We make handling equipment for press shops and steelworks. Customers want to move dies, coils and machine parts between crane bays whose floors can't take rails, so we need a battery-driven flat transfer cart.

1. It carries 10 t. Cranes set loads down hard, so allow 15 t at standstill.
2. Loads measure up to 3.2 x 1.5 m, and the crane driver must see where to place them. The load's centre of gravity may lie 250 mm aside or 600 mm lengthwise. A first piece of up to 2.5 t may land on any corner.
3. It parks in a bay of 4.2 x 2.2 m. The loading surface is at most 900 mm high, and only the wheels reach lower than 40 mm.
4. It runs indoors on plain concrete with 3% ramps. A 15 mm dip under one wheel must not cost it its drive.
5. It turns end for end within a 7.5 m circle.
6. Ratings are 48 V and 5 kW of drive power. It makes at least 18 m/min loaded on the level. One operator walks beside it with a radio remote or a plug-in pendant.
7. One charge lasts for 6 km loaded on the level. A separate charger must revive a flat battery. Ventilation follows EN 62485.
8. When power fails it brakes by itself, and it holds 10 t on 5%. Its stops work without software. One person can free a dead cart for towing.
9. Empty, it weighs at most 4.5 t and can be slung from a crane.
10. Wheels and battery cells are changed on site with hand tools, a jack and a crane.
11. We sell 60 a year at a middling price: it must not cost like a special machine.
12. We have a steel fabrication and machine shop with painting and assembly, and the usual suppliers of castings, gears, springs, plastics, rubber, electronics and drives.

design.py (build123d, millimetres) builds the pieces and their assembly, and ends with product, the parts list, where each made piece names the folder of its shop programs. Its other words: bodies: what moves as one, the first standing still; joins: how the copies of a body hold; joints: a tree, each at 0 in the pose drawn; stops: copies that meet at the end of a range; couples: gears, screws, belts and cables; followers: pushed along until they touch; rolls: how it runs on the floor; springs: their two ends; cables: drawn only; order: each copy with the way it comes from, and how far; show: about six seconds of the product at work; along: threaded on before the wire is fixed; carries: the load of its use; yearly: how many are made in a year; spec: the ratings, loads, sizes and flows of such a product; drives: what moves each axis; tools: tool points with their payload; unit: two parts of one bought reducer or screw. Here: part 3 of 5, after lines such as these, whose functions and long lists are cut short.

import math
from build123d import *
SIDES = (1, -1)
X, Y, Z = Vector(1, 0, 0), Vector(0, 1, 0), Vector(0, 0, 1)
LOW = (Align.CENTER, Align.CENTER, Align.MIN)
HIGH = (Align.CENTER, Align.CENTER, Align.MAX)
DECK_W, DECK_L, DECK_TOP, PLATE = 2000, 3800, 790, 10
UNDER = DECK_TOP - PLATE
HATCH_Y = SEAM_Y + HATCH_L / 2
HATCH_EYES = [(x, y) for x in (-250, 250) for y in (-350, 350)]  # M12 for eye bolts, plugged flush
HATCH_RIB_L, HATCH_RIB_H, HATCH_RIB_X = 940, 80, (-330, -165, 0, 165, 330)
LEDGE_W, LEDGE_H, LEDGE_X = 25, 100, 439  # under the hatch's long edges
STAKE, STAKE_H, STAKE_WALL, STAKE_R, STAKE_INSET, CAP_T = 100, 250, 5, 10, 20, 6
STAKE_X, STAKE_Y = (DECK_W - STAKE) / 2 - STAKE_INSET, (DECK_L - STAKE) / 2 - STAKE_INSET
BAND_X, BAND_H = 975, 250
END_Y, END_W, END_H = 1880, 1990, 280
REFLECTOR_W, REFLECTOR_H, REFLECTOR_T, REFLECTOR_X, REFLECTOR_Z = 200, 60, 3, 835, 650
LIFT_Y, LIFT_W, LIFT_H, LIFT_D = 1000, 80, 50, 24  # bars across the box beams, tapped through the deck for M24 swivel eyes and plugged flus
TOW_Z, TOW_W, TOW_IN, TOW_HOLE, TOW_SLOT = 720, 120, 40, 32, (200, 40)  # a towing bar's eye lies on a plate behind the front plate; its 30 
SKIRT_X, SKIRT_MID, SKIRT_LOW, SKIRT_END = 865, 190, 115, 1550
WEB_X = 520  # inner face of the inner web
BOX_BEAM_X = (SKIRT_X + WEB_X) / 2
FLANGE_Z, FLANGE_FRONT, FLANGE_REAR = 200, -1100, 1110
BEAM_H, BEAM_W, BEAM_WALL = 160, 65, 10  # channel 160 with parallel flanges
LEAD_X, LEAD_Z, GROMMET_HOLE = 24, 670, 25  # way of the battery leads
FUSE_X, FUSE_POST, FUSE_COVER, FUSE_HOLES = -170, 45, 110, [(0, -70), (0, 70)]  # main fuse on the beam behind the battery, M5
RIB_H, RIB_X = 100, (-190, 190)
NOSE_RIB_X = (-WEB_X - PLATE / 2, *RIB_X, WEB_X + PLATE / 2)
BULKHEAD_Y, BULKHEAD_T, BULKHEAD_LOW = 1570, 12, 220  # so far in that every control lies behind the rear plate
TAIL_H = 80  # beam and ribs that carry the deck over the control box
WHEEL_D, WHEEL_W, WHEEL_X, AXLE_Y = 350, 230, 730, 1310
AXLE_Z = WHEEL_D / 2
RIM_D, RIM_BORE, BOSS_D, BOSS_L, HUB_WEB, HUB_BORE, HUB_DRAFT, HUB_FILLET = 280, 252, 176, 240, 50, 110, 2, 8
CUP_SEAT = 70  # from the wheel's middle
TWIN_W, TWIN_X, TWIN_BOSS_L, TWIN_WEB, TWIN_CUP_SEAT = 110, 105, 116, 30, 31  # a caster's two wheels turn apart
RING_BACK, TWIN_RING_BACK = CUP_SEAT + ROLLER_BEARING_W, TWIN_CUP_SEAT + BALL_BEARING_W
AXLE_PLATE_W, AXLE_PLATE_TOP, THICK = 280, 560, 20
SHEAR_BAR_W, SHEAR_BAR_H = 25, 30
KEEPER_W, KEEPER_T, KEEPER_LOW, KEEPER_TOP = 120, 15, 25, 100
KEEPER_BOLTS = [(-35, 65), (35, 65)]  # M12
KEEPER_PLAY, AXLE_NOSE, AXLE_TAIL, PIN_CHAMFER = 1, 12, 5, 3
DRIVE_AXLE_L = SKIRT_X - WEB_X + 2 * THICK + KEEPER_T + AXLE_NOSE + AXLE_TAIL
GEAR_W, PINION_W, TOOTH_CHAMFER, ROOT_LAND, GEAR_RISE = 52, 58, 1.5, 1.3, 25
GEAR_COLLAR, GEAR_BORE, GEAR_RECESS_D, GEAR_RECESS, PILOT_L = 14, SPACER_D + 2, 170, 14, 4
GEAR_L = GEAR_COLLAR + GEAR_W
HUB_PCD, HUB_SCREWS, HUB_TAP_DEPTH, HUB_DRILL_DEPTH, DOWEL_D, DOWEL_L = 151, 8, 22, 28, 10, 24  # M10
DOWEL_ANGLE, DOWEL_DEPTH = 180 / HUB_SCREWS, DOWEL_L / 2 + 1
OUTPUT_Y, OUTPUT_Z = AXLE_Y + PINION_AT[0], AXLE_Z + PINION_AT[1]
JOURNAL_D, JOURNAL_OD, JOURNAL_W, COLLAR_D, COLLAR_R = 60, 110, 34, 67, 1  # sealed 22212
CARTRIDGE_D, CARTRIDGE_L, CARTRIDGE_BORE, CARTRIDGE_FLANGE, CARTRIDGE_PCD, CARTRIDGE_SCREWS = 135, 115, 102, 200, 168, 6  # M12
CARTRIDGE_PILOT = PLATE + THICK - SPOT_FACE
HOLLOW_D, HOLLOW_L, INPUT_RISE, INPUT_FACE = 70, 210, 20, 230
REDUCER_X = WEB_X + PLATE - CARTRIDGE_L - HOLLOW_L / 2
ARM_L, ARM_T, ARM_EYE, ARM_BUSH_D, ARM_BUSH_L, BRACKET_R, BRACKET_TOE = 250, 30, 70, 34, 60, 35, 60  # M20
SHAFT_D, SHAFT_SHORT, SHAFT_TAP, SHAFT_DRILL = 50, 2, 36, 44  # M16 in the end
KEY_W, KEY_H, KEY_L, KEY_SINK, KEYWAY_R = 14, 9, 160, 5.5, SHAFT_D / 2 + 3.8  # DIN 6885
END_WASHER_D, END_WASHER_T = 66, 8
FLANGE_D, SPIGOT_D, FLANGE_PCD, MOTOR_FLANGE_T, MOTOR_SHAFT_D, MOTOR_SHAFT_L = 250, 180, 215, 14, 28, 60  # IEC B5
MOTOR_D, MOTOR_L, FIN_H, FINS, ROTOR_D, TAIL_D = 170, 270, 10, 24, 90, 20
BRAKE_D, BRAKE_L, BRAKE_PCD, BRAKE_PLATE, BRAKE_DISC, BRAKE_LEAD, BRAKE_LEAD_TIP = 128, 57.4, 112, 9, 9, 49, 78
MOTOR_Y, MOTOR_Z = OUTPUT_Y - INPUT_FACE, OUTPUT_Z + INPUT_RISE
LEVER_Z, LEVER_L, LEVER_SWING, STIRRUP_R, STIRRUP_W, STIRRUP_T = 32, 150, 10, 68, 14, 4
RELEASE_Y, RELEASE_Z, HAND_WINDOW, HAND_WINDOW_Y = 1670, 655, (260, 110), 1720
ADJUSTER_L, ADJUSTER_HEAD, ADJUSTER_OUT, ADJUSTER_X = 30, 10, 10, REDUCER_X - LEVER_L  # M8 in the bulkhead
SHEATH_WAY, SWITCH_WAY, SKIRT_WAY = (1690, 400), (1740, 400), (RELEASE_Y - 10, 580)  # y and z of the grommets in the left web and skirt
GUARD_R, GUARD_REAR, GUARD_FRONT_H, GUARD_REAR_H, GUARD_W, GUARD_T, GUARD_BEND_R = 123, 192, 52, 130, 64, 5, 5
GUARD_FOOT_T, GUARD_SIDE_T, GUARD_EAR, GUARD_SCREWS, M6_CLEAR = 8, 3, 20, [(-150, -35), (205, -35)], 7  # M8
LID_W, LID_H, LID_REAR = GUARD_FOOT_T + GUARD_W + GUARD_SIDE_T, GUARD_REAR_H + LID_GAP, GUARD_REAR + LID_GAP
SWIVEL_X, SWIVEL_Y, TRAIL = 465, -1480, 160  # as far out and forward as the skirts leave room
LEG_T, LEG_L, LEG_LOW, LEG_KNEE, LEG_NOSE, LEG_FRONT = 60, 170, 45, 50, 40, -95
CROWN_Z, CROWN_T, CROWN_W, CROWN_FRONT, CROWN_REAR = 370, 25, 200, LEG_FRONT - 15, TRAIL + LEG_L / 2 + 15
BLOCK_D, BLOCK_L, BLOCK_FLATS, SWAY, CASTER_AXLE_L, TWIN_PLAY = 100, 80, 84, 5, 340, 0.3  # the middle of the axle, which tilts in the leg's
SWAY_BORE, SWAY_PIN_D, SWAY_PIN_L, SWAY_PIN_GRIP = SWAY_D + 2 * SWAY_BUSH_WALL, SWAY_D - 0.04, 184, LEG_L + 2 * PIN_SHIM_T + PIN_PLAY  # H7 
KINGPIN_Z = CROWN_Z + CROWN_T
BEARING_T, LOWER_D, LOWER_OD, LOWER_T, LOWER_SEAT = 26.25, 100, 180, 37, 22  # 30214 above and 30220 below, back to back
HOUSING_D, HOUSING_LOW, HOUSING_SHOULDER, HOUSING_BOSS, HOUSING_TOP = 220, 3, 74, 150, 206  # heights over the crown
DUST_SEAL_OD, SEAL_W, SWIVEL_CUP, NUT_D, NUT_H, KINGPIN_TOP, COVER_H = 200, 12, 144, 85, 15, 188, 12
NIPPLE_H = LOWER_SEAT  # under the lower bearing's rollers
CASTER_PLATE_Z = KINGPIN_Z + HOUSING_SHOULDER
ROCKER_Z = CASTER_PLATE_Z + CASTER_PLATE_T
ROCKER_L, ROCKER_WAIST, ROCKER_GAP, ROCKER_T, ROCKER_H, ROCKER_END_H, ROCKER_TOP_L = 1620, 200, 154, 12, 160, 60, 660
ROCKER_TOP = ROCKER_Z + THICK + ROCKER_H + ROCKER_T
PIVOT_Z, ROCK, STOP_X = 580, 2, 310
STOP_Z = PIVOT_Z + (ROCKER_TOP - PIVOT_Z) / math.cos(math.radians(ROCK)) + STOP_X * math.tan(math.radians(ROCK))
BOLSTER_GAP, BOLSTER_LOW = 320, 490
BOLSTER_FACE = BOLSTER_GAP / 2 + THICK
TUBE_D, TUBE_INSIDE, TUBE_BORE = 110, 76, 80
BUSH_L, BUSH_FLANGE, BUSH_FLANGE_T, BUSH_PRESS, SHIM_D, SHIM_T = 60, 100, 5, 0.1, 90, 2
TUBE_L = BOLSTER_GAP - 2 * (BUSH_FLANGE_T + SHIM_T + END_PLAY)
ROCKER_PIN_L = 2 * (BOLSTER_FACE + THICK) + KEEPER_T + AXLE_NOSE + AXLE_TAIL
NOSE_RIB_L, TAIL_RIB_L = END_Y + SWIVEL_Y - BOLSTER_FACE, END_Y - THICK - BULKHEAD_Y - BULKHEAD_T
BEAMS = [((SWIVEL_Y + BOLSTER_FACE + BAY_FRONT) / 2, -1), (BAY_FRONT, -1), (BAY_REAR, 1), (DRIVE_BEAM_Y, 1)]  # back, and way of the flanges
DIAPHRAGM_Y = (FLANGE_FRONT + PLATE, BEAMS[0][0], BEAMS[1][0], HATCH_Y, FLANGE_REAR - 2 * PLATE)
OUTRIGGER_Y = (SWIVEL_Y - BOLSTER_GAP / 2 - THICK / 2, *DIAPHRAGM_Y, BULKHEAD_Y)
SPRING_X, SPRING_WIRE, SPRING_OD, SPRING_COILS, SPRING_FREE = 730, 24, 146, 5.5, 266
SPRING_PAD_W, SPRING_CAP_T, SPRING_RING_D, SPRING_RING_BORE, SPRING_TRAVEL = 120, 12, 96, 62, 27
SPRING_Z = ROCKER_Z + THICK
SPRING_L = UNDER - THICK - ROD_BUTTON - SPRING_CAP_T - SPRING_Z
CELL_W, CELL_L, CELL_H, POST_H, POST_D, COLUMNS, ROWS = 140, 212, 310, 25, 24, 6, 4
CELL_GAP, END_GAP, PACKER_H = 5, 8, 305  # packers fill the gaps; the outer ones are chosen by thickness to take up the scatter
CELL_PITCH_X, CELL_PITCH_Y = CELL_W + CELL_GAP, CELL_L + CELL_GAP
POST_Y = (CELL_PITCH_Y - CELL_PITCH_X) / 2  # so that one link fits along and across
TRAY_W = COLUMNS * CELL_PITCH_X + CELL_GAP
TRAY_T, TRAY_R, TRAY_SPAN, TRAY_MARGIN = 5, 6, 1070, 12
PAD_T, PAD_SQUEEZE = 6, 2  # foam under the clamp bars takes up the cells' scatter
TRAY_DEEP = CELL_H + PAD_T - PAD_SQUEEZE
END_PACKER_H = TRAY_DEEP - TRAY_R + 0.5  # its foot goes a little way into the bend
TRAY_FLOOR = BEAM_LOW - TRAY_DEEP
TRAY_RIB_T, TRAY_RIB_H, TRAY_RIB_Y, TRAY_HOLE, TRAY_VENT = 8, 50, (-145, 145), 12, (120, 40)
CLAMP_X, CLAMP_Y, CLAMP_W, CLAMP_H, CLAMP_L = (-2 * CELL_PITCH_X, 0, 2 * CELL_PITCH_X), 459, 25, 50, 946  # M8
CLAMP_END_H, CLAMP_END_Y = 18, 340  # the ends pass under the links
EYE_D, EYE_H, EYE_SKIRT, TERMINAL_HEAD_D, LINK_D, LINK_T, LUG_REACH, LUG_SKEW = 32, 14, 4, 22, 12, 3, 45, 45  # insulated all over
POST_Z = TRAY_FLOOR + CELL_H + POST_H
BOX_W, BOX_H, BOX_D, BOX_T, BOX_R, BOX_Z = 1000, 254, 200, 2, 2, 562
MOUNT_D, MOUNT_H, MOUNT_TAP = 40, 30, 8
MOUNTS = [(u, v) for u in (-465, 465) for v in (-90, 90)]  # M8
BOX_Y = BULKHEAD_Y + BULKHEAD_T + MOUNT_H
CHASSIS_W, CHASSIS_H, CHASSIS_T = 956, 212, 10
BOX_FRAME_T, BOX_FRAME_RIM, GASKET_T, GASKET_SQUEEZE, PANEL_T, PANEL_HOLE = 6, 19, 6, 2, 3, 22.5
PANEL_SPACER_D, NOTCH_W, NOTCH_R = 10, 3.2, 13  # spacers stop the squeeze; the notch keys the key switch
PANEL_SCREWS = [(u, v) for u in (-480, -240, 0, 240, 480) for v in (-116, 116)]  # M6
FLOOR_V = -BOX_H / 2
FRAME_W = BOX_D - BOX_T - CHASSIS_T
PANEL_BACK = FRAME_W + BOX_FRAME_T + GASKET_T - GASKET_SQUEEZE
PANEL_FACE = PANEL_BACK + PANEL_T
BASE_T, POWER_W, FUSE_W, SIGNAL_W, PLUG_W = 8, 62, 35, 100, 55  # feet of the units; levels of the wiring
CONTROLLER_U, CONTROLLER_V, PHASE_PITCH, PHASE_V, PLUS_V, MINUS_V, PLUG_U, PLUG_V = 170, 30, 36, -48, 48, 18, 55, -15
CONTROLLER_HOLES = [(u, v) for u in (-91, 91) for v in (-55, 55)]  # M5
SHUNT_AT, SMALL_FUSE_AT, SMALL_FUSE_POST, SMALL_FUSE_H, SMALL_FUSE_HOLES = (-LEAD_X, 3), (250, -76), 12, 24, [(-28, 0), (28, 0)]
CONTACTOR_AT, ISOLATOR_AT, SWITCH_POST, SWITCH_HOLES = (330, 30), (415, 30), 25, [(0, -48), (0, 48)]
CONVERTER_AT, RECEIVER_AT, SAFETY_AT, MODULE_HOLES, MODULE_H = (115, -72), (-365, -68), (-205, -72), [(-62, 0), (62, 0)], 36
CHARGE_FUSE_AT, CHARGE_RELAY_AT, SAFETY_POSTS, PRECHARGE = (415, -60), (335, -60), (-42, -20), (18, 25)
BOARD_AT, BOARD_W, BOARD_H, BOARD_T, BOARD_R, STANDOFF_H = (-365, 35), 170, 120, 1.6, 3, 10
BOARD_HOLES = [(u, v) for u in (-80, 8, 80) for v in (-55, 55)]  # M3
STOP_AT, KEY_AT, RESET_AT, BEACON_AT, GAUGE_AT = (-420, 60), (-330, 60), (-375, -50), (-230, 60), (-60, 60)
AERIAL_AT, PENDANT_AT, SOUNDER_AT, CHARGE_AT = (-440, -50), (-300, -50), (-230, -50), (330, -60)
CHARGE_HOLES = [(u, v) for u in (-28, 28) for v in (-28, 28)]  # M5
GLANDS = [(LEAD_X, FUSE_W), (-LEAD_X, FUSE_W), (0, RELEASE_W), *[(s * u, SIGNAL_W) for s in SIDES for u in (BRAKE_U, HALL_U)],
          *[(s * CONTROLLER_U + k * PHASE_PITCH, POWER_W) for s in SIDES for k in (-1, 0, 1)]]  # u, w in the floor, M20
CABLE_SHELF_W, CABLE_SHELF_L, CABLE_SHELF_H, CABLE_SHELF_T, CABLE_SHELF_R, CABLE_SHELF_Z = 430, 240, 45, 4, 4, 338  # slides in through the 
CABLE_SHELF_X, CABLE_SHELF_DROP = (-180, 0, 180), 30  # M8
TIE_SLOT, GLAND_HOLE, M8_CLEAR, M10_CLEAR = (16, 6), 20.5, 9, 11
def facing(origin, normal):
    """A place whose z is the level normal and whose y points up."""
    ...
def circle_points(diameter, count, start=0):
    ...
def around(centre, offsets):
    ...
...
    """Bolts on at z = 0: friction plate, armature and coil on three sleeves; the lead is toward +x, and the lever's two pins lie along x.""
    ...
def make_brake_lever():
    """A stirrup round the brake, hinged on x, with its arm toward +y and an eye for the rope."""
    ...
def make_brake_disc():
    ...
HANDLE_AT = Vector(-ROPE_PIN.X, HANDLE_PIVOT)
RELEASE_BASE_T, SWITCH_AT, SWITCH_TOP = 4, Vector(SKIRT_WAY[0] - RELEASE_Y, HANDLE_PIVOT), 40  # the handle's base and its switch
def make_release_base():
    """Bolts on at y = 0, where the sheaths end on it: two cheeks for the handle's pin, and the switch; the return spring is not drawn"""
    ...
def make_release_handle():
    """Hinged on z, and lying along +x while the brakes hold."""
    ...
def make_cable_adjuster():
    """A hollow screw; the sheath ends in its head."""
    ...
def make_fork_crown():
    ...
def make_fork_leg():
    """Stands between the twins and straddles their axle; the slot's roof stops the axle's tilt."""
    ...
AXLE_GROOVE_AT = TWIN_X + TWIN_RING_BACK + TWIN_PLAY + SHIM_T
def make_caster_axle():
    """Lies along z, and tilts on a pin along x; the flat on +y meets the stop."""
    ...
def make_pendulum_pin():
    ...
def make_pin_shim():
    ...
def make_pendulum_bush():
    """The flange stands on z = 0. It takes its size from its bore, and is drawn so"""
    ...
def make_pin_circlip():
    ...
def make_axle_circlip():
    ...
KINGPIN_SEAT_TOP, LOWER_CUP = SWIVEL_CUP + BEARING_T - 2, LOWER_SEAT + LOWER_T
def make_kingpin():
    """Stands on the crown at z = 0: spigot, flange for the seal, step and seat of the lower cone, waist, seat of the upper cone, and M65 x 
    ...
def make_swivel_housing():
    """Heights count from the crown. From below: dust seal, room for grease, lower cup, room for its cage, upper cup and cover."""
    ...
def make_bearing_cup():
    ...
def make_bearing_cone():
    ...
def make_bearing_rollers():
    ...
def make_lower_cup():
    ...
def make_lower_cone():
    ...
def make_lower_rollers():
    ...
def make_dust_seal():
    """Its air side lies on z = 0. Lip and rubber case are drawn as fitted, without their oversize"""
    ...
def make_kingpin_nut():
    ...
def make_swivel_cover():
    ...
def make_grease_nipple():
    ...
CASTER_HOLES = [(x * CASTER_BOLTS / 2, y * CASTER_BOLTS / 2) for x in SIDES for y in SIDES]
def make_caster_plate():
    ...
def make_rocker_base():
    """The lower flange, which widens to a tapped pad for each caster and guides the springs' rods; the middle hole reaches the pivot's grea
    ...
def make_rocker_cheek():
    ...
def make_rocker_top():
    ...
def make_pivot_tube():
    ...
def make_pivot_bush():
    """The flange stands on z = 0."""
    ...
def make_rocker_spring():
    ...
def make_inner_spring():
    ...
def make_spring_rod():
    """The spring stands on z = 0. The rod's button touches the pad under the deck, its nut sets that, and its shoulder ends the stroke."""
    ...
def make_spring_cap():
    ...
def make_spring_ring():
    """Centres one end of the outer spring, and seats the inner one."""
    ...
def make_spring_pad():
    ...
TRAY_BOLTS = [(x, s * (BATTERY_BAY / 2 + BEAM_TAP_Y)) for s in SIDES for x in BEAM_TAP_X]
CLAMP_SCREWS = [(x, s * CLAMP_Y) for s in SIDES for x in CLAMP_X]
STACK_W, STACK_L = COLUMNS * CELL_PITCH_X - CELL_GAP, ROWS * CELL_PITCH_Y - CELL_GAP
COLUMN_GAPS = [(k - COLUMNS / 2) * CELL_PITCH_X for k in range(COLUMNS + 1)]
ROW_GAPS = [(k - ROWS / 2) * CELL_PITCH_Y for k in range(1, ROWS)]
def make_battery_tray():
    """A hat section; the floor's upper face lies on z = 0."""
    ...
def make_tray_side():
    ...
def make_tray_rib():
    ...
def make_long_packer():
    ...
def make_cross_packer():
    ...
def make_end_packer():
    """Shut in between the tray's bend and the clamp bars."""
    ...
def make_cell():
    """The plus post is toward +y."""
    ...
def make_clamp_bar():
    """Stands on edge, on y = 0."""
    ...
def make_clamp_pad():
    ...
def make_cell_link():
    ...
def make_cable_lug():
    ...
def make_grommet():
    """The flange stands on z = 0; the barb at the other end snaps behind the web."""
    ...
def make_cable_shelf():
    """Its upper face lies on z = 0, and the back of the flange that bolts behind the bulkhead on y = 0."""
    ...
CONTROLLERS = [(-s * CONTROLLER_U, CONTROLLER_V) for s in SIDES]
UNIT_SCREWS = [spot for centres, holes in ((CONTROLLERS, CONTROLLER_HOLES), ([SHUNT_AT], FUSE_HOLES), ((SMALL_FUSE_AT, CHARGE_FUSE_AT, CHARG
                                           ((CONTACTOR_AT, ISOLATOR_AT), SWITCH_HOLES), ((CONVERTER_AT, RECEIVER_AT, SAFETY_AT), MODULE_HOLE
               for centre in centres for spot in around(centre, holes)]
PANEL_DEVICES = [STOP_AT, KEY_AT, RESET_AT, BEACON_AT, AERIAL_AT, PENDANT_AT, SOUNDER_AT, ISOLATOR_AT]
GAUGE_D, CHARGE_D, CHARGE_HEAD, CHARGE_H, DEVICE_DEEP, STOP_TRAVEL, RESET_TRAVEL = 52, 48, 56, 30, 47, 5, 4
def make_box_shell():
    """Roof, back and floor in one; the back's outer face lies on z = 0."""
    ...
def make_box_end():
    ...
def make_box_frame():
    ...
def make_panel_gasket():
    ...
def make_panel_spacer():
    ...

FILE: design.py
def make_control_panel():
    with BuildPart() as panel:
        with BuildSketch():
            RectangleRounded(BOX_W, BOX_H, 3)
            for spots, diameter in ((PANEL_SCREWS, M6_CLEAR), (PANEL_DEVICES, PANEL_HOLE), ([GAUGE_AT], GAUGE_D + 0.5), ([CHARGE_AT], CHARGE_D + 1), (around(CHARGE_AT, CHARGE_HOLES), 5.5)):
                with Locations(*spots):
                    Circle(diameter / 2, mode=Mode.SUBTRACT)
            with Locations(KEY_AT):
                Rectangle(NOTCH_W, NOTCH_R, align=(Align.CENTER, Align.MIN), mode=Mode.SUBTRACT)
        extrude(amount=PANEL_T)
    return panel.part


def make_mounting_plate():
    """Aluminium: it also spreads the controllers' heat to the back of the box."""
    with BuildPart() as plate:
        with BuildSketch():
            RectangleRounded(CHASSIS_W, CHASSIS_H, 6)
            for spots, diameter in ((MOUNTS, M8_CLEAR), (UNIT_SCREWS, 5), (around(BOARD_AT, BOARD_HOLES), 3)):
                with Locations(*spots):
                    Circle(diameter / 2, mode=Mode.SUBTRACT)
        extrude(amount=CHASSIS_T)
    return plate.part


def make_rubber_mount():
    with BuildPart() as mount:
        Cylinder(MOUNT_D / 2, MOUNT_H, align=LOW)
        Cylinder(4, 23, align=HIGH)
        with Locations((0, 0, MOUNT_H)):
            Hole(4, MOUNT_TAP)
    return mount.part


def make_control_board():
    with BuildPart() as board:
        with BuildSketch():
            RectangleRounded(BOARD_W, BOARD_H, BOARD_R)
            with Locations(*BOARD_HOLES):
                Circle(1.6, mode=Mode.SUBTRACT)
        extrude(amount=BOARD_T)
    return board.part


def make_standoff():
    flats, stud, undercut = 5.5, 6, 0.75
    with BuildPart() as standoff:
        Cylinder(0.59 * flats, STANDOFF_H, align=LOW)
        chamfer(standoff.edges().filter_by(GeomType.CIRCLE), 0.08 * flats)
        with BuildSketch():
            RegularPolygon(flats / 2, 6, major_radius=False, rotation=30)
        extrude(amount=STANDOFF_H, mode=Mode.INTERSECT)
        with Locations((0, 0, STANDOFF_H)):
            Hole(1.5, stud)
        Cylinder(1.18, undercut, align=HIGH)
        with Locations((0, 0, -undercut)):
            Cylinder(1.5, stud - undercut, align=HIGH)
        chamfer(standoff.edges().group_by(Axis.Z)[0], 0.3)
    return standoff.part


def footed_unit(foot, body, holes, posts=(), level=0, plugs=()):
    """An electrical unit on a foot plate, with terminal posts that take their leads at the given level."""
    with BuildPart() as unit:
        with BuildSketch():
            RectangleRounded(*foot, 4)
            with Locations(*holes):
                Circle(2.75, mode=Mode.SUBTRACT)
        extrude(amount=BASE_T)
        Box(*body, align=LOW)
        fillet(unit.edges().group_by(Axis.Z)[-1], 3)
        for u, v in posts:
            with Locations((u, v)):
                Cylinder(7, level + 5, align=LOW)
        for u, v in plugs:
            with Locations((u, v)):
                Box(18, 12, PLUG_W, align=LOW)
    return unit.part


def make_motor_controller():
    posts = [(0, PLUS_V), (0, MINUS_V), *[(k * PHASE_PITCH, PHASE_V) for k in (-1, 0, 1)]]
    return footed_unit((200, 130), (164, 126, 45), CONTROLLER_HOLES, posts, POWER_W, [(s * PLUG_U, PLUG_V) for s in SIDES])


def make_main_fuse():
    """Under its cover, which the leads enter at the ends."""
    return footed_unit((36, 160), (34, FUSE_COVER, FUSE_W + 7), FUSE_HOLES)


def make_control_fuse():
    return footed_unit((70, 24), (44, 22, SMALL_FUSE_H), SMALL_FUSE_HOLES, [(s * SMALL_FUSE_POST, 0) for s in SIDES], SMALL_FUSE_H)


def make_charge_relay():
    return footed_unit((70, 44), (44, 42, MODULE_H), SMALL_FUSE_HOLES, [(s * SMALL_FUSE_POST, -10) for s in SIDES], MODULE_H, [(0, 12)])


def make_shunt():
    with BuildPart() as shunt:
        add(footed_unit((36, 160), (26, 120, 20), FUSE_HOLES, [(0, -FUSE_POST)], FUSE_W))
        with Locations((0, FUSE_POST)):
            Cylinder(7, POWER_W + 5, align=LOW)
    return shunt.part


def make_contactor():
    return footed_unit((60, 112), (58, 80, 50), SWITCH_HOLES, [(0, s * SWITCH_POST) for s in SIDES], POWER_W, [(-15, 0), (15, 0), PRECHARGE])


def make_isolator():
    """Its shaft reaches the handle on the panel."""
    with BuildPart() as isolator:
        add(footed_unit((66, 112), (64, 80, 50), SWITCH_HOLES, [(0, s * SWITCH_POST) for s in SIDES], POWER_W))
        Box(8, 8, PANEL_BACK, align=LOW)
    return isolator.part


def make_converter():
    return footed_unit((140, 60), (108, 58, MODULE_H), MODULE_HOLES, [(u, 0) for u in (-35, 0, 35)], MODULE_H)


def make_radio_receiver():
    return footed_unit((140, 64), (108, 62, MODULE_H), MODULE_HOLES, [(u, 0) for u in (-35, 35)], MODULE_H)


def make_safety_relay():
    return footed_unit((140, 60), (108, 58, MODULE_H), MODULE_HOLES, [(u, 0) for u in SAFETY_POSTS], MODULE_H)


def make_cable_gland():
    with BuildPart() as gland:
        with BuildSketch():
            RegularPolygon(12.5, 6, major_radius=False, rotation=30)
        extrude(amount=6.5)
        Cylinder(12, 27, align=LOW)
        fillet(gland.edges().group_by(Axis.Z)[-1], 4)
        Cylinder(10, 9, align=HIGH)
        Hole(6.5)
    return gland.part


def make_gland_nut():
    with BuildPart() as nut:
        with BuildSketch():
            RegularPolygon(13, 6, major_radius=False, rotation=30)
            Circle(10, mode=Mode.SUBTRACT)
        extrude(amount=6)
    return nut.part


def panel_device(head, high, deep, barrel=22, edge=1.5):
    """Goes into its hole from the front; the head seats on z = 0, on a flat seal of its own that is not drawn"""
    with BuildPart() as device:
        Cylinder(head / 2, high, align=LOW)
        fillet(device.edges().group_by(Axis.Z)[-1], edge)
        Cylinder(barrel / 2, deep, align=HIGH)
    return device.part


def ring_nut(thread):
    with BuildPart() as nut:
        Cylinder(thread / 2 + 3.5, 6, align=HIGH)
        with PolarLocations(thread / 2 + 3.5, 12):
            Hole(1.2)
        Hole(thread / 2)
    return nut.part


def make_panel_nut():
    return ring_nut(22)


def make_gauge_nut():
    return ring_nut(GAUGE_D)


def make_stop_body():
    with BuildPart() as body:
        add(panel_device(29.5, 11, 13))
        with Locations((0, 0, 11)):
            Hole(9.05, 3 + STOP_TRAVEL)
    return body.part


def make_stop_head():
    with BuildPart() as head:
        with Locations((0, 0, 20)):
            Cylinder(20, 19, align=LOW)
        fillet(head.edges().group_by(Axis.Z)[-1], 9)
        with Locations((0, 0, 8)):
            Cylinder(9, 14, align=LOW)
    return head.part


def make_reset_body():
    with BuildPart() as body:
        add(panel_device(29.5, 11, 13))
        with Locations((0, 0, 11)):
            Hole(11.3, 6 + RESET_TRAVEL)
    return body.part


def make_reset_head():
    with BuildPart() as head:
        with Locations((0, 0, 11)):
            Cylinder(11.25, 6, align=HIGH)
        fillet(head.edges().group_by(Axis.Z)[-1], 0.8)
    return head.part


def make_contact_block():
    with BuildPart() as block:
        with Locations((0, 0, -13)):
            Box(29.5, 29.5, 6, align=HIGH)
            Box(20, 38, DEVICE_DEEP - 13, align=HIGH)
    return block.part


def make_key_switch_body():
    with BuildPart() as body:
        add(panel_device(30, 9, 13))
        Box(NOTCH_W - 0.2, NOTCH_R - 0.3, 2, align=(Align.CENTER, Align.MIN, Align.MAX))
        with Locations((0, 0, 9)):
            Hole(9.55, 7)
    return body.part


def make_lock_barrel():
    """With its key in."""
    with BuildPart() as key:
        with Locations((0, 0, 2)):
            Cylinder(9.5, 8.5, align=LOW)
            Box(2, 8, 22, align=LOW)
        with BuildSketch(Plane.YZ):
            with Locations((0, 32)):
                RectangleRounded(24, 20, 7)
        extrude(amount=1, both=True)
    return key.part


def make_beacon():
    return panel_device(60, 45, DEVICE_DEEP, edge=20)


def make_sounder():
    with BuildPart() as sounder:
        add(panel_device(30, 14, DEVICE_DEEP))
        with Locations((0, 0, 14)):
            with PolarLocations(7, 6):
                Hole(1.5, 5)
    return sounder.part


def make_aerial():
    with BuildPart() as aerial:
        add(panel_device(30, 10, DEVICE_DEEP))
        Cylinder(7, 48, align=LOW)
        fillet(aerial.edges().group_by(Axis.Z)[-1], 5)
    return aerial.part


def make_pendant_socket():
    with BuildPart() as socket:
        add(panel_device(30, 16, DEVICE_DEEP))
        with Locations((0, 0, 16)):
            Hole(9, 10)
            Box(3, 12, 10, align=(Align.CENTER, Align.MIN, Align.MAX), mode=Mode.SUBTRACT)  # key
    return socket.part


def make_isolator_handle():
    with BuildPart() as handle:
        add(panel_device(60, 14, 20, edge=4))
        with BuildSketch():
            SlotOverall(56, 14, rotation=90)
        extrude(amount=36)
        Box(8.2, 8.2, 20, align=HIGH, mode=Mode.SUBTRACT)
    return handle.part

def make_battery_gauge():
    with BuildPart() as gauge:
        add(panel_device(60, 6, DEVICE_DEEP, GAUGE_D))
        with Locations((0, 0, 6)):
            Box(38, 18, 2, mode=Mode.SUBTRACT)
    return gauge.part


def make_charge_socket():
    with BuildPart() as socket:
        with BuildSketch():
            RectangleRounded(72, 72, 6)
            with Locations(*CHARGE_HOLES):
                Circle(2.75, mode=Mode.SUBTRACT)
        extrude(amount=BASE_T)
        add(panel_device(CHARGE_HEAD, CHARGE_H, DEVICE_DEEP, CHARGE_D))
        with Locations((0, 0, CHARGE_H)):
            with Locations((-11, -4), (11, -4)):
                Hole(7, 24)
            with Locations((0, 14)):  # interlock pin
                Hole(3.5, 24)
            with Locations((-6, -18), (6, -18)):  # pilot pins
                Hole(2.5, 24)
    return socket.part


def make_socket_cap():
    """Stretches over the socket's mouth, at z = 0; its strap is not drawn"""
    with BuildPart() as cap:
        with Locations((0, 0, 3)):
            Cylinder(CHARGE_HEAD / 2 + 3, 15, align=HIGH)
        fillet(cap.edges().group_by(Axis.Z)[-1], 2)
        Cylinder(CHARGE_HEAD / 2 - 0.8, 15, align=HIGH, mode=Mode.SUBTRACT)
    return cap.part


# ---------------------------------------------------------------- standard fasteners

def hex_bolt(d, length, flats, high):
    with BuildPart() as bolt:
        with BuildSketch():
            RegularPolygon(flats / 2, 6, major_radius=False)
        extrude(amount=high)
        Cylinder(d / 2, length, align=HIGH)
        chamfer(bolt.edges().group_by(Axis.Z)[0], 0.6)
    return bolt.part


def flange_bolt(d, length, flats, high, flange):
    with BuildPart() as bolt:
        add(hex_bolt(d, length, flats, high))
        Cylinder(flange / 2, 0.15 * d, align=LOW)
    return bolt.part


def lock_nut(d, flats, hexagon, high):
    with BuildPart() as nut:
        with BuildSketch():
            RegularPolygon(flats / 2, 6, major_radius=False)
        extrude(amount=hexagon)
        Cylinder(0.47 * flats, high, align=LOW)
        Hole(d / 2)
    return nut.part


def cap_screw(d, length, head, high, key):
    with BuildPart() as screw:
        Cylinder(head / 2, high, align=LOW)
        fillet(screw.edges().group_by(Axis.Z)[-1], 0.1 * d if high == d else 0.8 * high)
        Cylinder(d / 2, length, align=HIGH)
        with BuildSketch(Plane.XY.offset(high)):
            RegularPolygon(key / 2, 6, major_radius=False)
        extrude(amount=-0.55 * high, mode=Mode.SUBTRACT)
    return screw.part


def washer(bore, outside, thickness):
    with BuildPart() as ring:
        Cylinder(outside / 2, thickness, align=LOW)
        Hole(bore / 2)
    return ring.part


def make_dowel():
    with BuildPart() as dowel:
        Cylinder(DOWEL_D / 2, DOWEL_L, align=LOW)
        chamfer(dowel.edges().filter_by(GeomType.CIRCLE), 1)
    return dowel.part


def make_keeper_bolt():
    return hex_bolt(12, 30, 18, 7.5)


def make_arm_bolt():
    return hex_bolt(20, 80, 30, 12.5)


def make_housing_screw():
    return cap_screw(12, 35, 18, 12, 10)


def make_shaft_bolt():
    return hex_bolt(16, 40, 24, 10)


def make_spring_nut():
    return lock_nut(24, 36, 21.5, 28.7)


def make_caster_bolt():
    return hex_bolt(20, 45, 30, 12.5)


def make_tray_bolt():
    return flange_bolt(10, 20, 15, 9.2, 22.3)


def make_terminal_bolt():
    """Its head is moulded over."""
    with BuildPart() as bolt:
        add(hex_bolt(8, 16, 17, EYE_H + 6))
        Cylinder(TERMINAL_HEAD_D / 2, EYE_H - LINK_T, align=LOW)
    return bolt.part


def flush_plug(d, key):
    with BuildPart() as plug:
        Cylinder(d / 2, PLATE, align=HIGH)
        chamfer(plug.edges().group_by(Axis.Z)[0], 0.6)
        with BuildSketch():
            RegularPolygon(key / 2, 6, major_radius=False)
        extrude(amount=-4, mode=Mode.SUBTRACT)
    return plug.part


def make_hatch_plug():
    return flush_plug(12, 6)


def make_lifting_plug():
    return flush_plug(LIFT_D, 12)


def make_guard_screw():
    return hex_bolt(8, 40, 13, 5.3)


def make_hub_screw():
    return cap_screw(10, 70, 16, 10, 8)


def make_motor_screw():
    return cap_screw(12, 30, 18, 12, 10)


def make_brake_screw():
    return cap_screw(6, 70, 10, 6, 5)


def make_clamp_screw():
    return cap_screw(8, 35, 13, 8, 6)


def make_clamp_nut():
    return lock_nut(8, 13, 6.8, 9.2)


def make_adjuster_nut():
    return lock_nut(8, 13, 4, 4)


def make_shelf_screw():
    return cap_screw(8, 16, 13, 8, 6)


def make_box_screw():
    return cap_screw(8, 20, 13, 8, 6)


def make_unit_screw():
    return cap_screw(5, 16, 8.5, 5, 4)


def make_socket_screw():
    return cap_screw(5, 20, 8.5, 5, 4)


def make_socket_nut():
    return lock_nut(5, 8, 4.7, 6.2)


def make_board_screw():
    return cap_screw(3, 6, 5.5, 3, 2.5)


def make_panel_screw():
    return cap_screw(6, 16, 10.5, 3.3, 4)


SPRING_WASHER_T, BOX_WASHER_T, PANEL_WASHER_T, SOCKET_WASHER_T = 4, 1.6, 1.6, 1


def make_spring_washer():
    return washer(25, 44, SPRING_WASHER_T)


def make_box_washer():
    return washer(8.4, 16, BOX_WASHER_T)


def make_panel_washer():
    return washer(6.4, 12, PANEL_WASHER_T)


def make_socket_washer():
    return washer(5.3, 10, SOCKET_WASHER_T)


# ---------------------------------------------------------------- places

FLIP = Rot(180, 0, 0)
CORNERS = [(s * STAKE_X, t * STAKE_Y) for t in (-1, 1) for s in SIDES]
ENDS = [facing((0, t * END_Y, 0), Y * t) for t in (-1, 1)]
GEAR_WAY = Y.rotate(Axis.X, GEAR_RISE)
DRIVE_WHEELS = [Plane((s * WHEEL_X, AXLE_Y, AXLE_Z), x_dir=GEAR_WAY, z_dir=X * -s).location for s in SIDES]
CASTER_AXLES = [facing((s * SWIVEL_X, SWIVEL_Y + TRAIL, AXLE_Z), X * -s) for s in SIDES]
AXLE_ENDS = [end for axle in CASTER_AXLES for end in (axle * FLIP, axle)]  # the outer one first
PIN_ENDS = [facing(axle.position, Y * t) for axle in CASTER_AXLES for t in SIDES]  # the rear one first
CASTER_WHEELS = [axle * Pos(0, 0, z) for axle in CASTER_AXLES for z in (-TWIN_X, TWIN_X)]  # the outer one first
WHEEL_SEATS, TWIN_SEATS = ([end * Pos(0, 0, seat) for wheel in wheels for end in (wheel, wheel * FLIP)] for wheels, seat in ((DRIVE_WHEELS, CUP_SEAT), (CASTER_WHEELS, TWIN_CUP_SEAT)))
LONG_ENDS = [wheel * Pos(0, 0, RING_BACK) for wheel in DRIVE_WHEELS]
SHORT_ENDS = [wheel * FLIP * Pos(0, 0, RING_BACK) for wheel in DRIVE_WHEELS]
HUB_FACES = [wheel * Pos(0, 0, BOSS_L / 2) for wheel in DRIVE_WHEELS]
KEEPERS = [*[facing((s * (SKIRT_X + THICK), AXLE_Y, AXLE_Z), X * s) for s in SIDES], facing((0, SWIVEL_Y + BOLSTER_FACE + THICK, PIVOT_Z), Y)]
REDUCERS = [Pos(s * REDUCER_X, OUTPUT_Y, OUTPUT_Z) for s in SIDES]
OUTPUTS = [Plane((s * REDUCER_X, OUTPUT_Y, OUTPUT_Z), x_dir=-GEAR_WAY, z_dir=X * s).location for s in SIDES]
CARTRIDGES = [output * Pos(0, 0, JOURNAL_ENDS[1] - CARTRIDGE_PILOT) for output in OUTPUTS]
JOURNALS = [output * Pos(0, 0, z) for output in OUTPUTS for z in (JOURNAL_ENDS[1] - JOURNAL_W, HOLLOW_L / 2)]  # the one at the pinion first
SHAFT_WASHERS = [output * FLIP * Pos(0, 0, HOLLOW_L / 2) for output in OUTPUTS]
MOTORS = [Plane((s * REDUCER_X, MOTOR_Y, MOTOR_Z), x_dir=Z, z_dir=Y).location for s in SIDES]
BRAKES = [motor * FLIP * Pos(0, 0, MOTOR_L) for motor in MOTORS]
LEVERS = [brake * Location((0, 0, LEVER_Z), 90 - 90 * s) for brake, s in zip(BRAKES, SIDES)]  # both point inboard
RELEASE = Plane((SKIRT_X, RELEASE_Y, RELEASE_Z), x_dir=Y, z_dir=-Z)
ADJUSTERS = [facing((s * ADJUSTER_X, BULKHEAD_Y + BULKHEAD_T, MOTOR_Z), Y) for s in SIDES]
SHELF_BACK = BULKHEAD_Y + BULKHEAD_T + CABLE_SHELF_T
SWIVELS = [Pos(s * SWIVEL_X, SWIVEL_Y, KINGPIN_Z) for s in SIDES]
BEARINGS = [swivel * Pos(0, 0, SWIVEL_CUP) for swivel in SWIVELS]
LOWER_BEARINGS = [swivel * Pos(0, 0, LOWER_CUP) * FLIP for swivel in SWIVELS]
SPRINGS = [Pos(s * SPRING_X, SWIVEL_Y, SPRING_Z) for s in SIDES]
HOUSINGS = [swivel * Rot(0, 0, 90) for swivel in SWIVELS]
PIVOT = facing((0, SWIVEL_Y, PIVOT_Z), Y)
PIVOT_ENDS = [end * Pos(0, 0, TUBE_L / 2) for end in (PIVOT, PIVOT * FLIP)]
SHIMS = [*[end * Pos(0, 0, BOLSTER_GAP / 2 - TUBE_L / 2 - SHIM_T) for end in PIVOT_ENDS], *[end * Pos(0, 0, AXLE_GROOVE_AT - SHIM_T) for end in AXLE_ENDS]]
GUARD_X = WEB_X + PLATE + GUARD_FOOT_T
GUARD_SIDES = [facing((s * (GUARD_X + GUARD_W + GUARD_SIDE_T / 2) - GUARD_SIDE_T / 2, AXLE_Y, AXLE_Z), X) for s in SIDES]
FUSE_SEAT = Plane((FUSE_X, BEAMS[2][0], LEAD_Z), x_dir=-Z, z_dir=-Y)
NIPPLES = [*[housing * facing((HOUSING_D / 2, 0, NIPPLE_H), X) for housing in HOUSINGS], Pos(0, SWIVEL_Y, PIVOT_Z - TUBE_D / 2) * FLIP,
           *[facing((s * (GUARD_X + GUARD_W / 2), AXLE_Y + GUARD_REAR, OUTPUT_Z), Y) for s in SIDES]]
GROMMETS = [*[facing((s * LEAD_X, y, LEAD_Z), -Y) for y, _ in BEAMS[2:] for s in SIDES], *[facing((WEB_X, *way), -X) for way in (SHEATH_WAY, SWITCH_WAY)],
            facing((SKIRT_X, *SKIRT_WAY), X)]
TRAY = Pos(0, HATCH_Y, TRAY_FLOOR)
# The cells in series, from the plus end at the rear right, down and up the columns: x, y and the way its plus post points.
CELLS = [((column - (COLUMNS - 1) / 2) * CELL_PITCH_X, HATCH_Y + way * ((ROWS - 1) / 2 - row) * CELL_PITCH_Y, way)
         for column, way in zip(range(COLUMNS), SIDES * COLUMNS) for row in range(ROWS)]
POSTS = [Vector(x, y + way * s * POST_Y, POST_Z) for x, y, way in CELLS for s in SIDES]
LINKS = [Plane((a + b) / 2, x_dir=b - a, z_dir=Z).location for a, b in zip(POSTS[1::2], POSTS[2::2])]
LUGS = [Plane(post, x_dir=(X * s).rotate(Axis.Z, s * LUG_SKEW), z_dir=Z) for post, s in ((POSTS[0], 1), (POSTS[-1], -1))]
BAY = Plane((0, BOX_Y + BOX_T + CHASSIS_T, BOX_Z), x_dir=-X, z_dir=Y)


def bay(spot=(0, 0), w=0):
    return BAY.location * Pos(*spot, w)


GLAND_SEATS = [bay((u, FLOOR_V), w) * Rot(90, 0, 0) for u, w in GLANDS]

if __name__ == "__main__":
    def at(piece, places):
        return [place * piece for place in places]

    assembly = Compound(children=[
        Pos(0, 0, UNDER) * make_front_deck(),  # Front deck-1
        Pos(0, 0, UNDER) * make_rear_deck(),  # Rear deck-1
        Pos(0, HATCH_Y, UNDER) * make_hatch(),  # Hatch-1
        *at(make_hatch_rib(), [facing((x, HATCH_Y, UNDER - HATCH_RIB_H / 2), Y) for x in HATCH_RIB_X]),  # Hatch rib
        *at(make_hatch_plug(), [Pos(x, HATCH_Y + y, DECK_TOP) for x, y in HATCH_EYES]),  # Hatch plug
        *at(make_hatch_ledge(), [facing((s * LEDGE_X - LEDGE_W / 2, HATCH_Y, UNDER), X) for s in SIDES]),  # Hatch ledge
        *at(make_stake(), [Pos(x, y, DECK_TOP) for x, y in CORNERS]),  # Stake
        *at(make_stake_cap(), [Pos(x, y, DECK_TOP + STAKE_H - CAP_T) for x, y in CORNERS]),  # Stake cap
        facing((BAND_X - PLATE, 0, UNDER - BAND_H / 2), X) * make_left_band(),  # Left band-1
        facing((PLATE - BAND_X, 0, UNDER - BAND_H / 2), -X) * make_side_band(),  # Side band-1
        ENDS[0] * Pos(0, UNDER - END_H / 2) * make_front_plate(),  # Front plate-1
        ENDS[1] * Pos(0, UNDER - END_H / 2) * make_rear_plate(),  # Rear plate-1
        ENDS[0] * Pos(0, UNDER - END_H) * make_apron(),  # Apron-1
        ENDS[1] * Pos(0, UNDER - END_H) * make_rear_apron(),  # Rear apron-1
        *at(make_reflector(), [end * Pos(s * REFLECTOR_X, REFLECTOR_Z, PLATE) for end in ENDS for s in SIDES]),  # Reflector
        *at(make_lifting_bar(), [Pos(s * BOX_BEAM_X, t * LIFT_Y, UNDER) for s in SIDES for t in (-1, 1)]),  # Lifting bar
        *at(make_lifting_plug(), [Pos(s * BOX_BEAM_X, t * LIFT_Y, DECK_TOP) for s in SIDES for t in (-1, 1)]),  # Lifting plug
        Pos(0, NOSE_RIB_L / 2 - END_Y, TOW_Z) * make_towing_plate(),  # Towing plate-1
        *at(make_outrigger(), [facing((s * SKIRT_X, y + s * PLATE / 2, 0), Y * -s) for s in SIDES for y in OUTRIGGER_Y]),  # Outrigger
        *at(make_skirt(), [facing((s * (SKIRT_X - PLATE / 2) - PLATE / 2, 0, 0), X) for s in SIDES]),  # Skirt
        *at(make_inner_web(), [facing((s * (WEB_X + PLATE / 2) - PLATE / 2, 0, 0), X) for s in SIDES]),  # Inner web
        *at(make_bottom_flange(), [Pos(s * BOX_BEAM_X, (FLANGE_FRONT + FLANGE_REAR) / 2, FLANGE_Z) for s in SIDES]),  # Bottom flange
        *at(make_diaphragm(), [facing((s * BOX_BEAM_X, y - PLATE / 2, 0), Y) for s in SIDES for y in DIAPHRAGM_Y]),  # Diaphragm
        *at(make_wheel_rib(), [facing((s * BOX_BEAM_X, y - PLATE / 2, 0), Y) for s in SIDES for y in (AXLE_Y, BULKHEAD_Y)]),  # Wheel rib
        *at(make_cross_beam(), [facing((0, y, UNDER - BEAM_H / 2), Y * way) for y, way in BEAMS[:2]]),  # Cross beam
        *at(make_rear_beam(), [facing((0, y, UNDER - BEAM_H / 2), Y * way) for y, way in BEAMS[2:]]),  # Rear beam
        *at(make_bay_rib(), [facing((x - PLATE / 2, y - BEAM_WALL, UNDER), X) for y, _ in BEAMS[:2] for x in RIB_X]),  # Bay rib
        *at(make_nose_rib(), [facing((x, NOSE_RIB_L / 2 - END_Y, UNDER - RIB_H / 2), Y) for x in NOSE_RIB_X]),  # Nose rib
        *at(make_tail_rib(), [facing((x, END_Y - THICK - TAIL_RIB_L / 2, UNDER - TAIL_H / 2), Y) for x in RIB_X]),  # Tail rib
        facing((0, END_Y - THICK, UNDER - TAIL_H / 2), Y) * make_tail_beam(),  # Tail beam-1
        *at(make_bolster(), [facing((0, SWIVEL_Y + t * BOLSTER_GAP / 2, 0), Y * t) for t in SIDES]),  # Bolster
        *at(make_rocker_stop(), [facing((s * STOP_X, SWIVEL_Y, (STOP_Z + UNDER) / 2), X * -s) for s in SIDES]),  # Rocker stop
        *at(make_spring_pad(), [facing((s * SPRING_X, SWIVEL_Y, UNDER - THICK / 2), Y) for s in SIDES]),  # Spring pad
        facing((0, BULKHEAD_Y, 0), Y) * make_bulkhead(),  # Bulkhead-1
        facing((WEB_X, AXLE_Y, AXLE_Z), -X) * make_left_gear_plate(),  # Left gear plate-1
        facing((-WEB_X, AXLE_Y, AXLE_Z), X) * make_right_gear_plate(),  # Right gear plate-1
        *at(make_torque_bracket(), [facing((s * (REDUCER_X + (ARM_BUSH_L + THICK) / 2) - THICK / 2, OUTPUT_Y, OUTPUT_Z + ARM_L), X) for s in SIDES]),  # Torque bracket
        *at(make_axle_plate(), [facing((s * SKIRT_X, AXLE_Y, AXLE_Z), X * s) for s in SIDES]),  # Axle plate
        *at(make_bearing_plate(), [facing((0, SWIVEL_Y + t * BOLSTER_FACE, PIVOT_Z), Y * t) for t in SIDES]),  # Bearing plate
        *at(make_shear_bar(), [Pos(s * (SKIRT_X + SHEAR_BAR_H / 2), AXLE_Y + t * (AXLE_PLATE_W + SHEAR_BAR_W) / 2, (SKIRT_LOW + AXLE_PLATE_TOP) / 2) for s in SIDES for t in SIDES]),  # Shear bar

        *at(make_wheel_hub(), DRIVE_WHEELS),  # Wheel hub
        *at(make_tyre(), DRIVE_WHEELS),  # Tyre
        *at(make_tyre_band(), DRIVE_WHEELS),  # Tyre band
        *at(make_caster_hub(), CASTER_WHEELS),  # Caster hub
        *at(make_caster_tyre(), CASTER_WHEELS),  # Caster tyre
        *at(make_caster_band(), CASTER_WHEELS),  # Caster band
        *at(make_wheel_outer_ring(), WHEEL_SEATS),  # Wheel outer ring
        *at(make_wheel_inner_ring(), WHEEL_SEATS),  # Wheel inner ring
        *at(make_caster_outer_ring(), TWIN_SEATS),  # Caster outer ring
        *at(make_caster_inner_ring(), TWIN_SEATS),  # Caster inner ring
        *at(make_long_spacer(), LONG_ENDS),  # Long spacer
        *at(make_short_spacer(), SHORT_ENDS),  # Short spacer
        *at(make_shim(), SHIMS),  # Shim
        *at(make_drive_axle(), [keeper * Pos(0, 0, KEEPER_T + AXLE_NOSE - DRIVE_AXLE_L) for keeper in KEEPERS[:2]]),  # Drive axle
        *at(make_caster_axle(), CASTER_AXLES),  # Caster axle
        *at(make_axle_circlip(), [end * Pos(0, 0, AXLE_GROOVE_AT) for end in AXLE_ENDS]),  # Axle circlip
        KEEPERS[2] * Pos(0, 0, KEEPER_T + AXLE_NOSE - ROCKER_PIN_L) * make_rocker_pin(),  # Rocker pin-1
        *at(make_keeper(), KEEPERS),  # Keeper
        *at(make_keeper_bolt(), [keeper * Pos(x, y, KEEPER_T) for keeper in KEEPERS for x, y in KEEPER_BOLTS]),  # Keeper bolt

        *at(make_gear_ring(), HUB_FACES),  # Gear ring
        *at(make_dowel(), [face * Pos(x, y, -DOWEL_L / 2) for face in HUB_FACES for x, y in circle_points(HUB_PCD, 2, DOWEL_ANGLE)]),  # Dowel
        *at(make_hub_screw(), [face * Pos(x, y, GEAR_L - GEAR_RECESS) for face in HUB_FACES for x, y in circle_points(HUB_PCD, HUB_SCREWS)]),  # Hub screw
        *at(make_pinion_shaft(), OUTPUTS),  # Pinion shaft
        *at(make_pinion_outer_ring(), JOURNALS),  # Pinion outer ring
        *at(make_pinion_inner_ring(), JOURNALS),  # Pinion inner ring
        *at(make_pinion_sleeve(), [journal * Pos(0, 0, JOURNAL_W) for journal in JOURNALS[1::2]]),  # Pinion sleeve
        *at(make_pinion_housing(), CARTRIDGES),  # Pinion housing
        *at(make_housing_screw(), [flange * Pos(x, y, -THICK) * FLIP for flange in CARTRIDGES for x, y in circle_points(CARTRIDGE_PCD, CARTRIDGE_SCREWS, 180 / CARTRIDGE_SCREWS)]),  # Housing screw
        *at(make_shaft_key(), [output * Pos(SHAFT_D / 2 - KEY_SINK, 0, 0) * Rot(0, 90, 0) for output in OUTPUTS]),  # Shaft key
        *at(make_end_washer(), SHAFT_WASHERS),  # End washer
        *at(make_shaft_bolt(), [seat * Pos(0, 0, END_WASHER_T) for seat in SHAFT_WASHERS]),  # Shaft bolt
        *at(make_guard_foot(), [facing((s * (GUARD_X - GUARD_FOOT_T / 2) - GUARD_FOOT_T / 2, AXLE_Y, AXLE_Z), X) for s in SIDES]),  # Guard foot
        *at(make_guard_rim(), [Pos(s * (GUARD_X + GUARD_W / 2), AXLE_Y, AXLE_Z) for s in SIDES]),  # Guard rim
        *at(make_guard_side(), GUARD_SIDES),  # Guard side
        *at(make_guard_lid(), [Pos(s * (WEB_X + PLATE + LID_W / 2), AXLE_Y, AXLE_Z) for s in SIDES]),  # Guard lid
        *at(make_guard_tongue(), GUARD_SIDES),  # Guard tongue
        *at(make_guard_screw(), [facing((s * (WEB_X - THICK), y, z), X * -s) for s in SIDES for y, z in around((AXLE_Y, AXLE_Z), GUARD_SCREWS)]),  # Guard screw
        *at(make_reducer_housing(), REDUCERS),  # Reducer housing
        *at(make_reducer_output(), OUTPUTS),  # Reducer output
        *at(make_reducer_input(), MOTORS),  # Reducer input
        *at(make_motor_stator(), MOTORS),  # Motor stator
        *at(make_motor_rotor(), MOTORS),  # Motor rotor
        *at(make_hall_board(), [motor * Pos(0, 0, 30 - MOTOR_L) for motor in MOTORS]),  # Hall board
        *at(make_motor_screw(), [motor * FLIP * Pos(x, y, MOTOR_FLANGE_T) for motor in MOTORS for x, y in circle_points(FLANGE_PCD, 4, 45)]),  # Motor screw
        *at(make_brake_body(), BRAKES),  # Brake body
        *at(make_brake_disc(), BRAKES),  # Brake disc
        *at(make_brake_screw(), [brake * Pos(x, y, BRAKE_L) for brake in BRAKES for x, y in circle_points(BRAKE_PCD, 3, 60)]),  # Brake screw
        *at(make_brake_lever(), LEVERS),  # Brake lever
        *at(make_arm_bolt(), [facing((s * (REDUCER_X - ARM_BUSH_L / 2), OUTPUT_Y, OUTPUT_Z + ARM_L), X * -s) for s in SIDES]),  # Arm bolt
        RELEASE.location * make_release_base(),  # Release base-1
        RELEASE.location * Pos(HANDLE_AT) * make_release_handle(),  # Release handle-1
        *at(make_shelf_screw(), [facing((SKIRT_X + RELEASE_BASE_T, y, z), X) for y, z in RELEASE_TAPS]),  # Release screw
        *at(make_cable_adjuster(), [seat * Pos(0, 0, ADJUSTER_OUT) for seat in ADJUSTERS]),  # Cable adjuster
        *at(make_adjuster_nut(), ADJUSTERS),  # Adjuster nut

        *at(make_fork_crown(), [swivel * Pos(0, 0, -CROWN_T) for swivel in SWIVELS]),  # Fork crown
        *at(make_fork_leg(), [facing(axle.position - X * LEG_T / 2, X) for axle in CASTER_AXLES]),  # Fork leg
        *at(make_pendulum_pin(), PIN_ENDS[::2]),  # Pendulum pin
        *at(make_pendulum_bush(), [end * Pos(0, 0, BLOCK_FLATS / 2) for end in PIN_ENDS]),  # Pendulum bush
        *at(make_pin_shim(), [end * Pos(0, 0, LEG_L / 2) for end in PIN_ENDS]),  # Pin shim
        *at(make_pin_circlip(), [end * Pos(0, 0, SWAY_PIN_GRIP / 2) for end in PIN_ENDS]),  # Pin circlip
        *at(make_kingpin(), SWIVELS),  # Kingpin
        *at(make_lower_cup(), LOWER_BEARINGS),  # Lower cup
        *at(make_lower_rollers(), LOWER_BEARINGS),  # Lower rollers
        *at(make_lower_cone(), LOWER_BEARINGS),  # Lower cone
        *at(make_bearing_cup(), BEARINGS),  # Bearing cup
        *at(make_bearing_rollers(), BEARINGS),  # Bearing rollers
        *at(make_bearing_cone(), BEARINGS),  # Bearing cone
        *at(make_dust_seal(), [swivel * Pos(0, 0, HOUSING_LOW) for swivel in SWIVELS]),  # Dust seal
        *at(make_swivel_housing(), HOUSINGS),  # Swivel housing
        *at(make_kingpin_nut(), [swivel * Pos(0, 0, SWIVEL_CUP + BEARING_T) for swivel in SWIVELS]),  # Kingpin nut
        *at(make_swivel_cover(), [swivel * Pos(0, 0, HOUSING_TOP - 1) for swivel in SWIVELS]),  # Swivel cover
        *at(make_grease_nipple(), NIPPLES),  # Grease nipple
        *at(make_caster_plate(), [swivel * Pos(0, 0, HOUSING_SHOULDER) for swivel in SWIVELS]),  # Caster plate

        *at(make_caster_bolt(), [Pos(s * SWIVEL_X + x, SWIVEL_Y + y, CASTER_PLATE_Z) * FLIP for s in SIDES for x, y in CASTER_HOLES]),  # Caster bolt
        Pos(0, SWIVEL_Y, ROCKER_Z) * make_rocker_base(),  # Rocker base-1
        *at(make_rocker_cheek(), [facing((0, SWIVEL_Y + t * ROCKER_GAP / 2, ROCKER_Z + THICK), Y * t) for t in SIDES]),  # Rocker cheek
        Pos(0, SWIVEL_Y, ROCKER_TOP - ROCKER_T) * make_rocker_top(),  # Rocker top-1
        PIVOT * make_pivot_tube(),  # Pivot tube-1
        *at(make_pivot_bush(), PIVOT_ENDS),  # Pivot bush
        *at(make_rocker_spring(), SPRINGS),  # Rocker spring
        *at(make_inner_spring(), [seat * Pos(0, 0, SPRING_CAP_T) for seat in SPRINGS]),  # Inner spring
        *at(make_spring_rod(), SPRINGS),  # Spring rod
        *at(make_spring_cap(), [seat * Pos(0, 0, SPRING_L) for seat in SPRINGS]),  # Spring cap
        *at(make_spring_ring(), [seat * Pos(0, 0, z) for z in (0, SPRING_L - SPRING_CAP_T) for seat in SPRINGS]),  # Spring ring
        *at(make_spring_washer(), [seat * Pos(0, 0, -THICK) * FLIP for seat in SPRINGS]),  # Spring washer
        *at(make_spring_nut(), [seat * Pos(0, 0, -THICK - SPRING_WASHER_T) * FLIP for seat in SPRINGS]),  # Spring nut

        TRAY * make_battery_tray(),  # Battery tray-1
        *at(make_tray_side(), [TRAY * facing((s * TRAY_W / 2, 0, 0), X * s) for s in SIDES]),  # Tray side
        *at(make_tray_rib(), [TRAY * facing((0, y, -TRAY_T - TRAY_RIB_H / 2), X) for y in TRAY_RIB_Y]),  # Tray rib
        *at(make_tray_bolt(), [TRAY * Pos(x, y, TRAY_DEEP - TRAY_T) * FLIP for x, y in TRAY_BOLTS]),  # Tray bolt
        *at(make_cell(), [Location((x, y, TRAY_FLOOR), 90 - 90 * way) for x, y, way in CELLS]),  # Cell
        *at(make_long_packer(), [TRAY * facing((x - CELL_GAP / 2, 0, 0), X) for x in COLUMN_GAPS]),  # Long packer
        *at(make_cross_packer(), [TRAY * facing((0, y - CELL_GAP / 2, 0), Y) for y in ROW_GAPS]),  # Cross packer
        *at(make_end_packer(), [TRAY * facing((0, t * STACK_L / 2, TRAY_DEEP - END_PACKER_H / 2), Y * t) for t in SIDES]),  # End packer
        *at(make_clamp_bar(), [TRAY * facing((x - CLAMP_W / 2, 0, TRAY_DEEP), X) for x in CLAMP_X]),  # Clamp bar
        *at(make_clamp_pad(), [TRAY * Pos(x, 0, TRAY_DEEP - PAD_T) for x in CLAMP_X]),  # Clamp pad
        *at(make_clamp_screw(), [TRAY * Pos(x, y, TRAY_DEEP + CLAMP_END_H) for x, y in CLAMP_SCREWS]),  # Clamp screw
        *at(make_clamp_nut(), [TRAY * Pos(x, y, TRAY_DEEP - TRAY_T) * FLIP for x, y in CLAMP_SCREWS]),  # Clamp nut
        *at(make_cell_link(), LINKS),  # Cell link
        *at(make_cable_lug(), [plane.location for plane in LUGS]),  # Cable lug
        *at(make_terminal_bolt(), [Pos(post + Z * LINK_T) for post in POSTS]),  # Terminal bolt
        FUSE_SEAT.location * make_main_fuse(),  # Main fuse-1
        *at(make_unit_screw(), [FUSE_SEAT.location * Pos(u, v, BASE_T) for u, v in FUSE_HOLES]),  # Fuse screw
        *at(make_grommet(), GROMMETS),  # Grommet
        Location((0, SHELF_BACK, CABLE_SHELF_Z), 180) * make_cable_shelf(),  # Cable shelf-1
        *at(make_shelf_screw(), [facing((x, SHELF_BACK, CABLE_SHELF_Z - CABLE_SHELF_DROP), Y) for x in CABLE_SHELF_X]),  # Shelf screw

        *at(make_rubber_mount(), [bay(spot, -CHASSIS_T - BOX_T - MOUNT_H) for spot in MOUNTS]),  # Rubber mount
        bay(w=-CHASSIS_T - BOX_T) * make_box_shell(),  # Box shell-1
        *at(make_box_end(), [facing((x, BOX_Y + BOX_D / 2, BOX_Z), X) for x in (BOX_W / 2 - BOX_T, -BOX_W / 2)]),  # Box end
        bay(w=FRAME_W) * make_box_frame(),  # Box frame-1
        *at(make_cable_gland(), GLAND_SEATS),  # Cable gland
        *at(make_gland_nut(), [seat * Pos(0, 0, -BOX_T) * FLIP for seat in GLAND_SEATS]),  # Gland nut
        bay(w=-CHASSIS_T) * make_mounting_plate(),  # Mounting plate-1
        *at(make_box_washer(), [bay(spot) for spot in MOUNTS]),  # Box washer
        *at(make_box_screw(), [bay(spot, BOX_WASHER_T) for spot in MOUNTS]),  # Box screw
        *at(make_motor_controller(), [bay(spot) for spot in CONTROLLERS]),  # Motor controller
        bay(SMALL_FUSE_AT) * make_control_fuse(),  # Control fuse-1
        bay(CHARGE_FUSE_AT) * make_control_fuse(),  # Charge fuse-1
        bay(CHARGE_RELAY_AT) * make_charge_relay(),  # Charge relay-1
        bay(SHUNT_AT) * make_shunt(),  # Shunt-1
        bay(CONTACTOR_AT) * make_contactor(),  # Contactor-1
        bay(ISOLATOR_AT) * make_isolator(),  # Isolator-1
        bay(CONVERTER_AT) * make_converter(),  # Converter-1
        bay(RECEIVER_AT) * make_radio_receiver(),  # Radio receiver-1
        bay(SAFETY_AT) * make_safety_relay(),  # Safety relay-1
        *at(make_unit_screw(), [bay(spot, BASE_T) for spot in UNIT_SCREWS]),  # Unit screw
        *at(make_standoff(), [bay(spot) for spot in around(BOARD_AT, BOARD_HOLES)]),  # Standoff
        bay(BOARD_AT, STANDOFF_H) * make_control_board(),  # Control board-1
        *at(make_board_screw(), [bay(spot, STANDOFF_H + BOARD_T) for spot in around(BOARD_AT, BOARD_HOLES)]),  # Board screw
        bay(w=FRAME_W + BOX_FRAME_T) * make_panel_gasket(),  # Panel gasket-1
        bay(w=PANEL_BACK) * make_control_panel(),  # Control panel-1
        *at(make_panel_spacer(), [bay(spot, FRAME_W + BOX_FRAME_T) for spot in PANEL_SCREWS]),  # Panel spacer
        *at(make_panel_washer(), [bay(spot, PANEL_FACE) for spot in PANEL_SCREWS]),  # Panel washer
        *at(make_panel_screw(), [bay(spot, PANEL_FACE + PANEL_WASHER_T) for spot in PANEL_SCREWS]),  # Panel screw
        bay(STOP_AT, PANEL_FACE) * make_stop_body(),  # Stop body-1
        bay(STOP_AT, PANEL_FACE) * make_stop_head(),  # Stop head-1
        bay(STOP_AT, PANEL_FACE) * make_contact_block(),  # Stop contacts-1
        bay(KEY_AT, PANEL_FACE) * make_key_switch_body(),  # Key switch body-1
        bay(KEY_AT, PANEL_FACE) * make_lock_barrel(),  # Lock barrel-1
        bay(KEY_AT, PANEL_FACE) * make_contact_block(),  # Key contacts-1
        bay(RESET_AT, PANEL_FACE) * make_reset_body(),  # Reset body-1
        bay(RESET_AT, PANEL_FACE) * make_reset_head(),  # Reset head-1
        bay(RESET_AT, PANEL_FACE) * make_contact_block(),  # Reset contacts-1
        bay(BEACON_AT, PANEL_FACE) * make_beacon(),  # Beacon-1
        bay(AERIAL_AT, PANEL_FACE) * make_aerial(),  # Aerial-1
        bay(PENDANT_AT, PANEL_FACE) * make_pendant_socket(),  # Pendant socket-1
        bay(SOUNDER_AT, PANEL_FACE) * make_sounder(),  # Sounder-1
        bay(ISOLATOR_AT, PANEL_FACE) * make_isolator_handle(),  # Isolator handle-1
        *at(make_panel_nut(), [bay(spot, PANEL_BACK) for spot in PANEL_DEVICES]),  # Panel nut
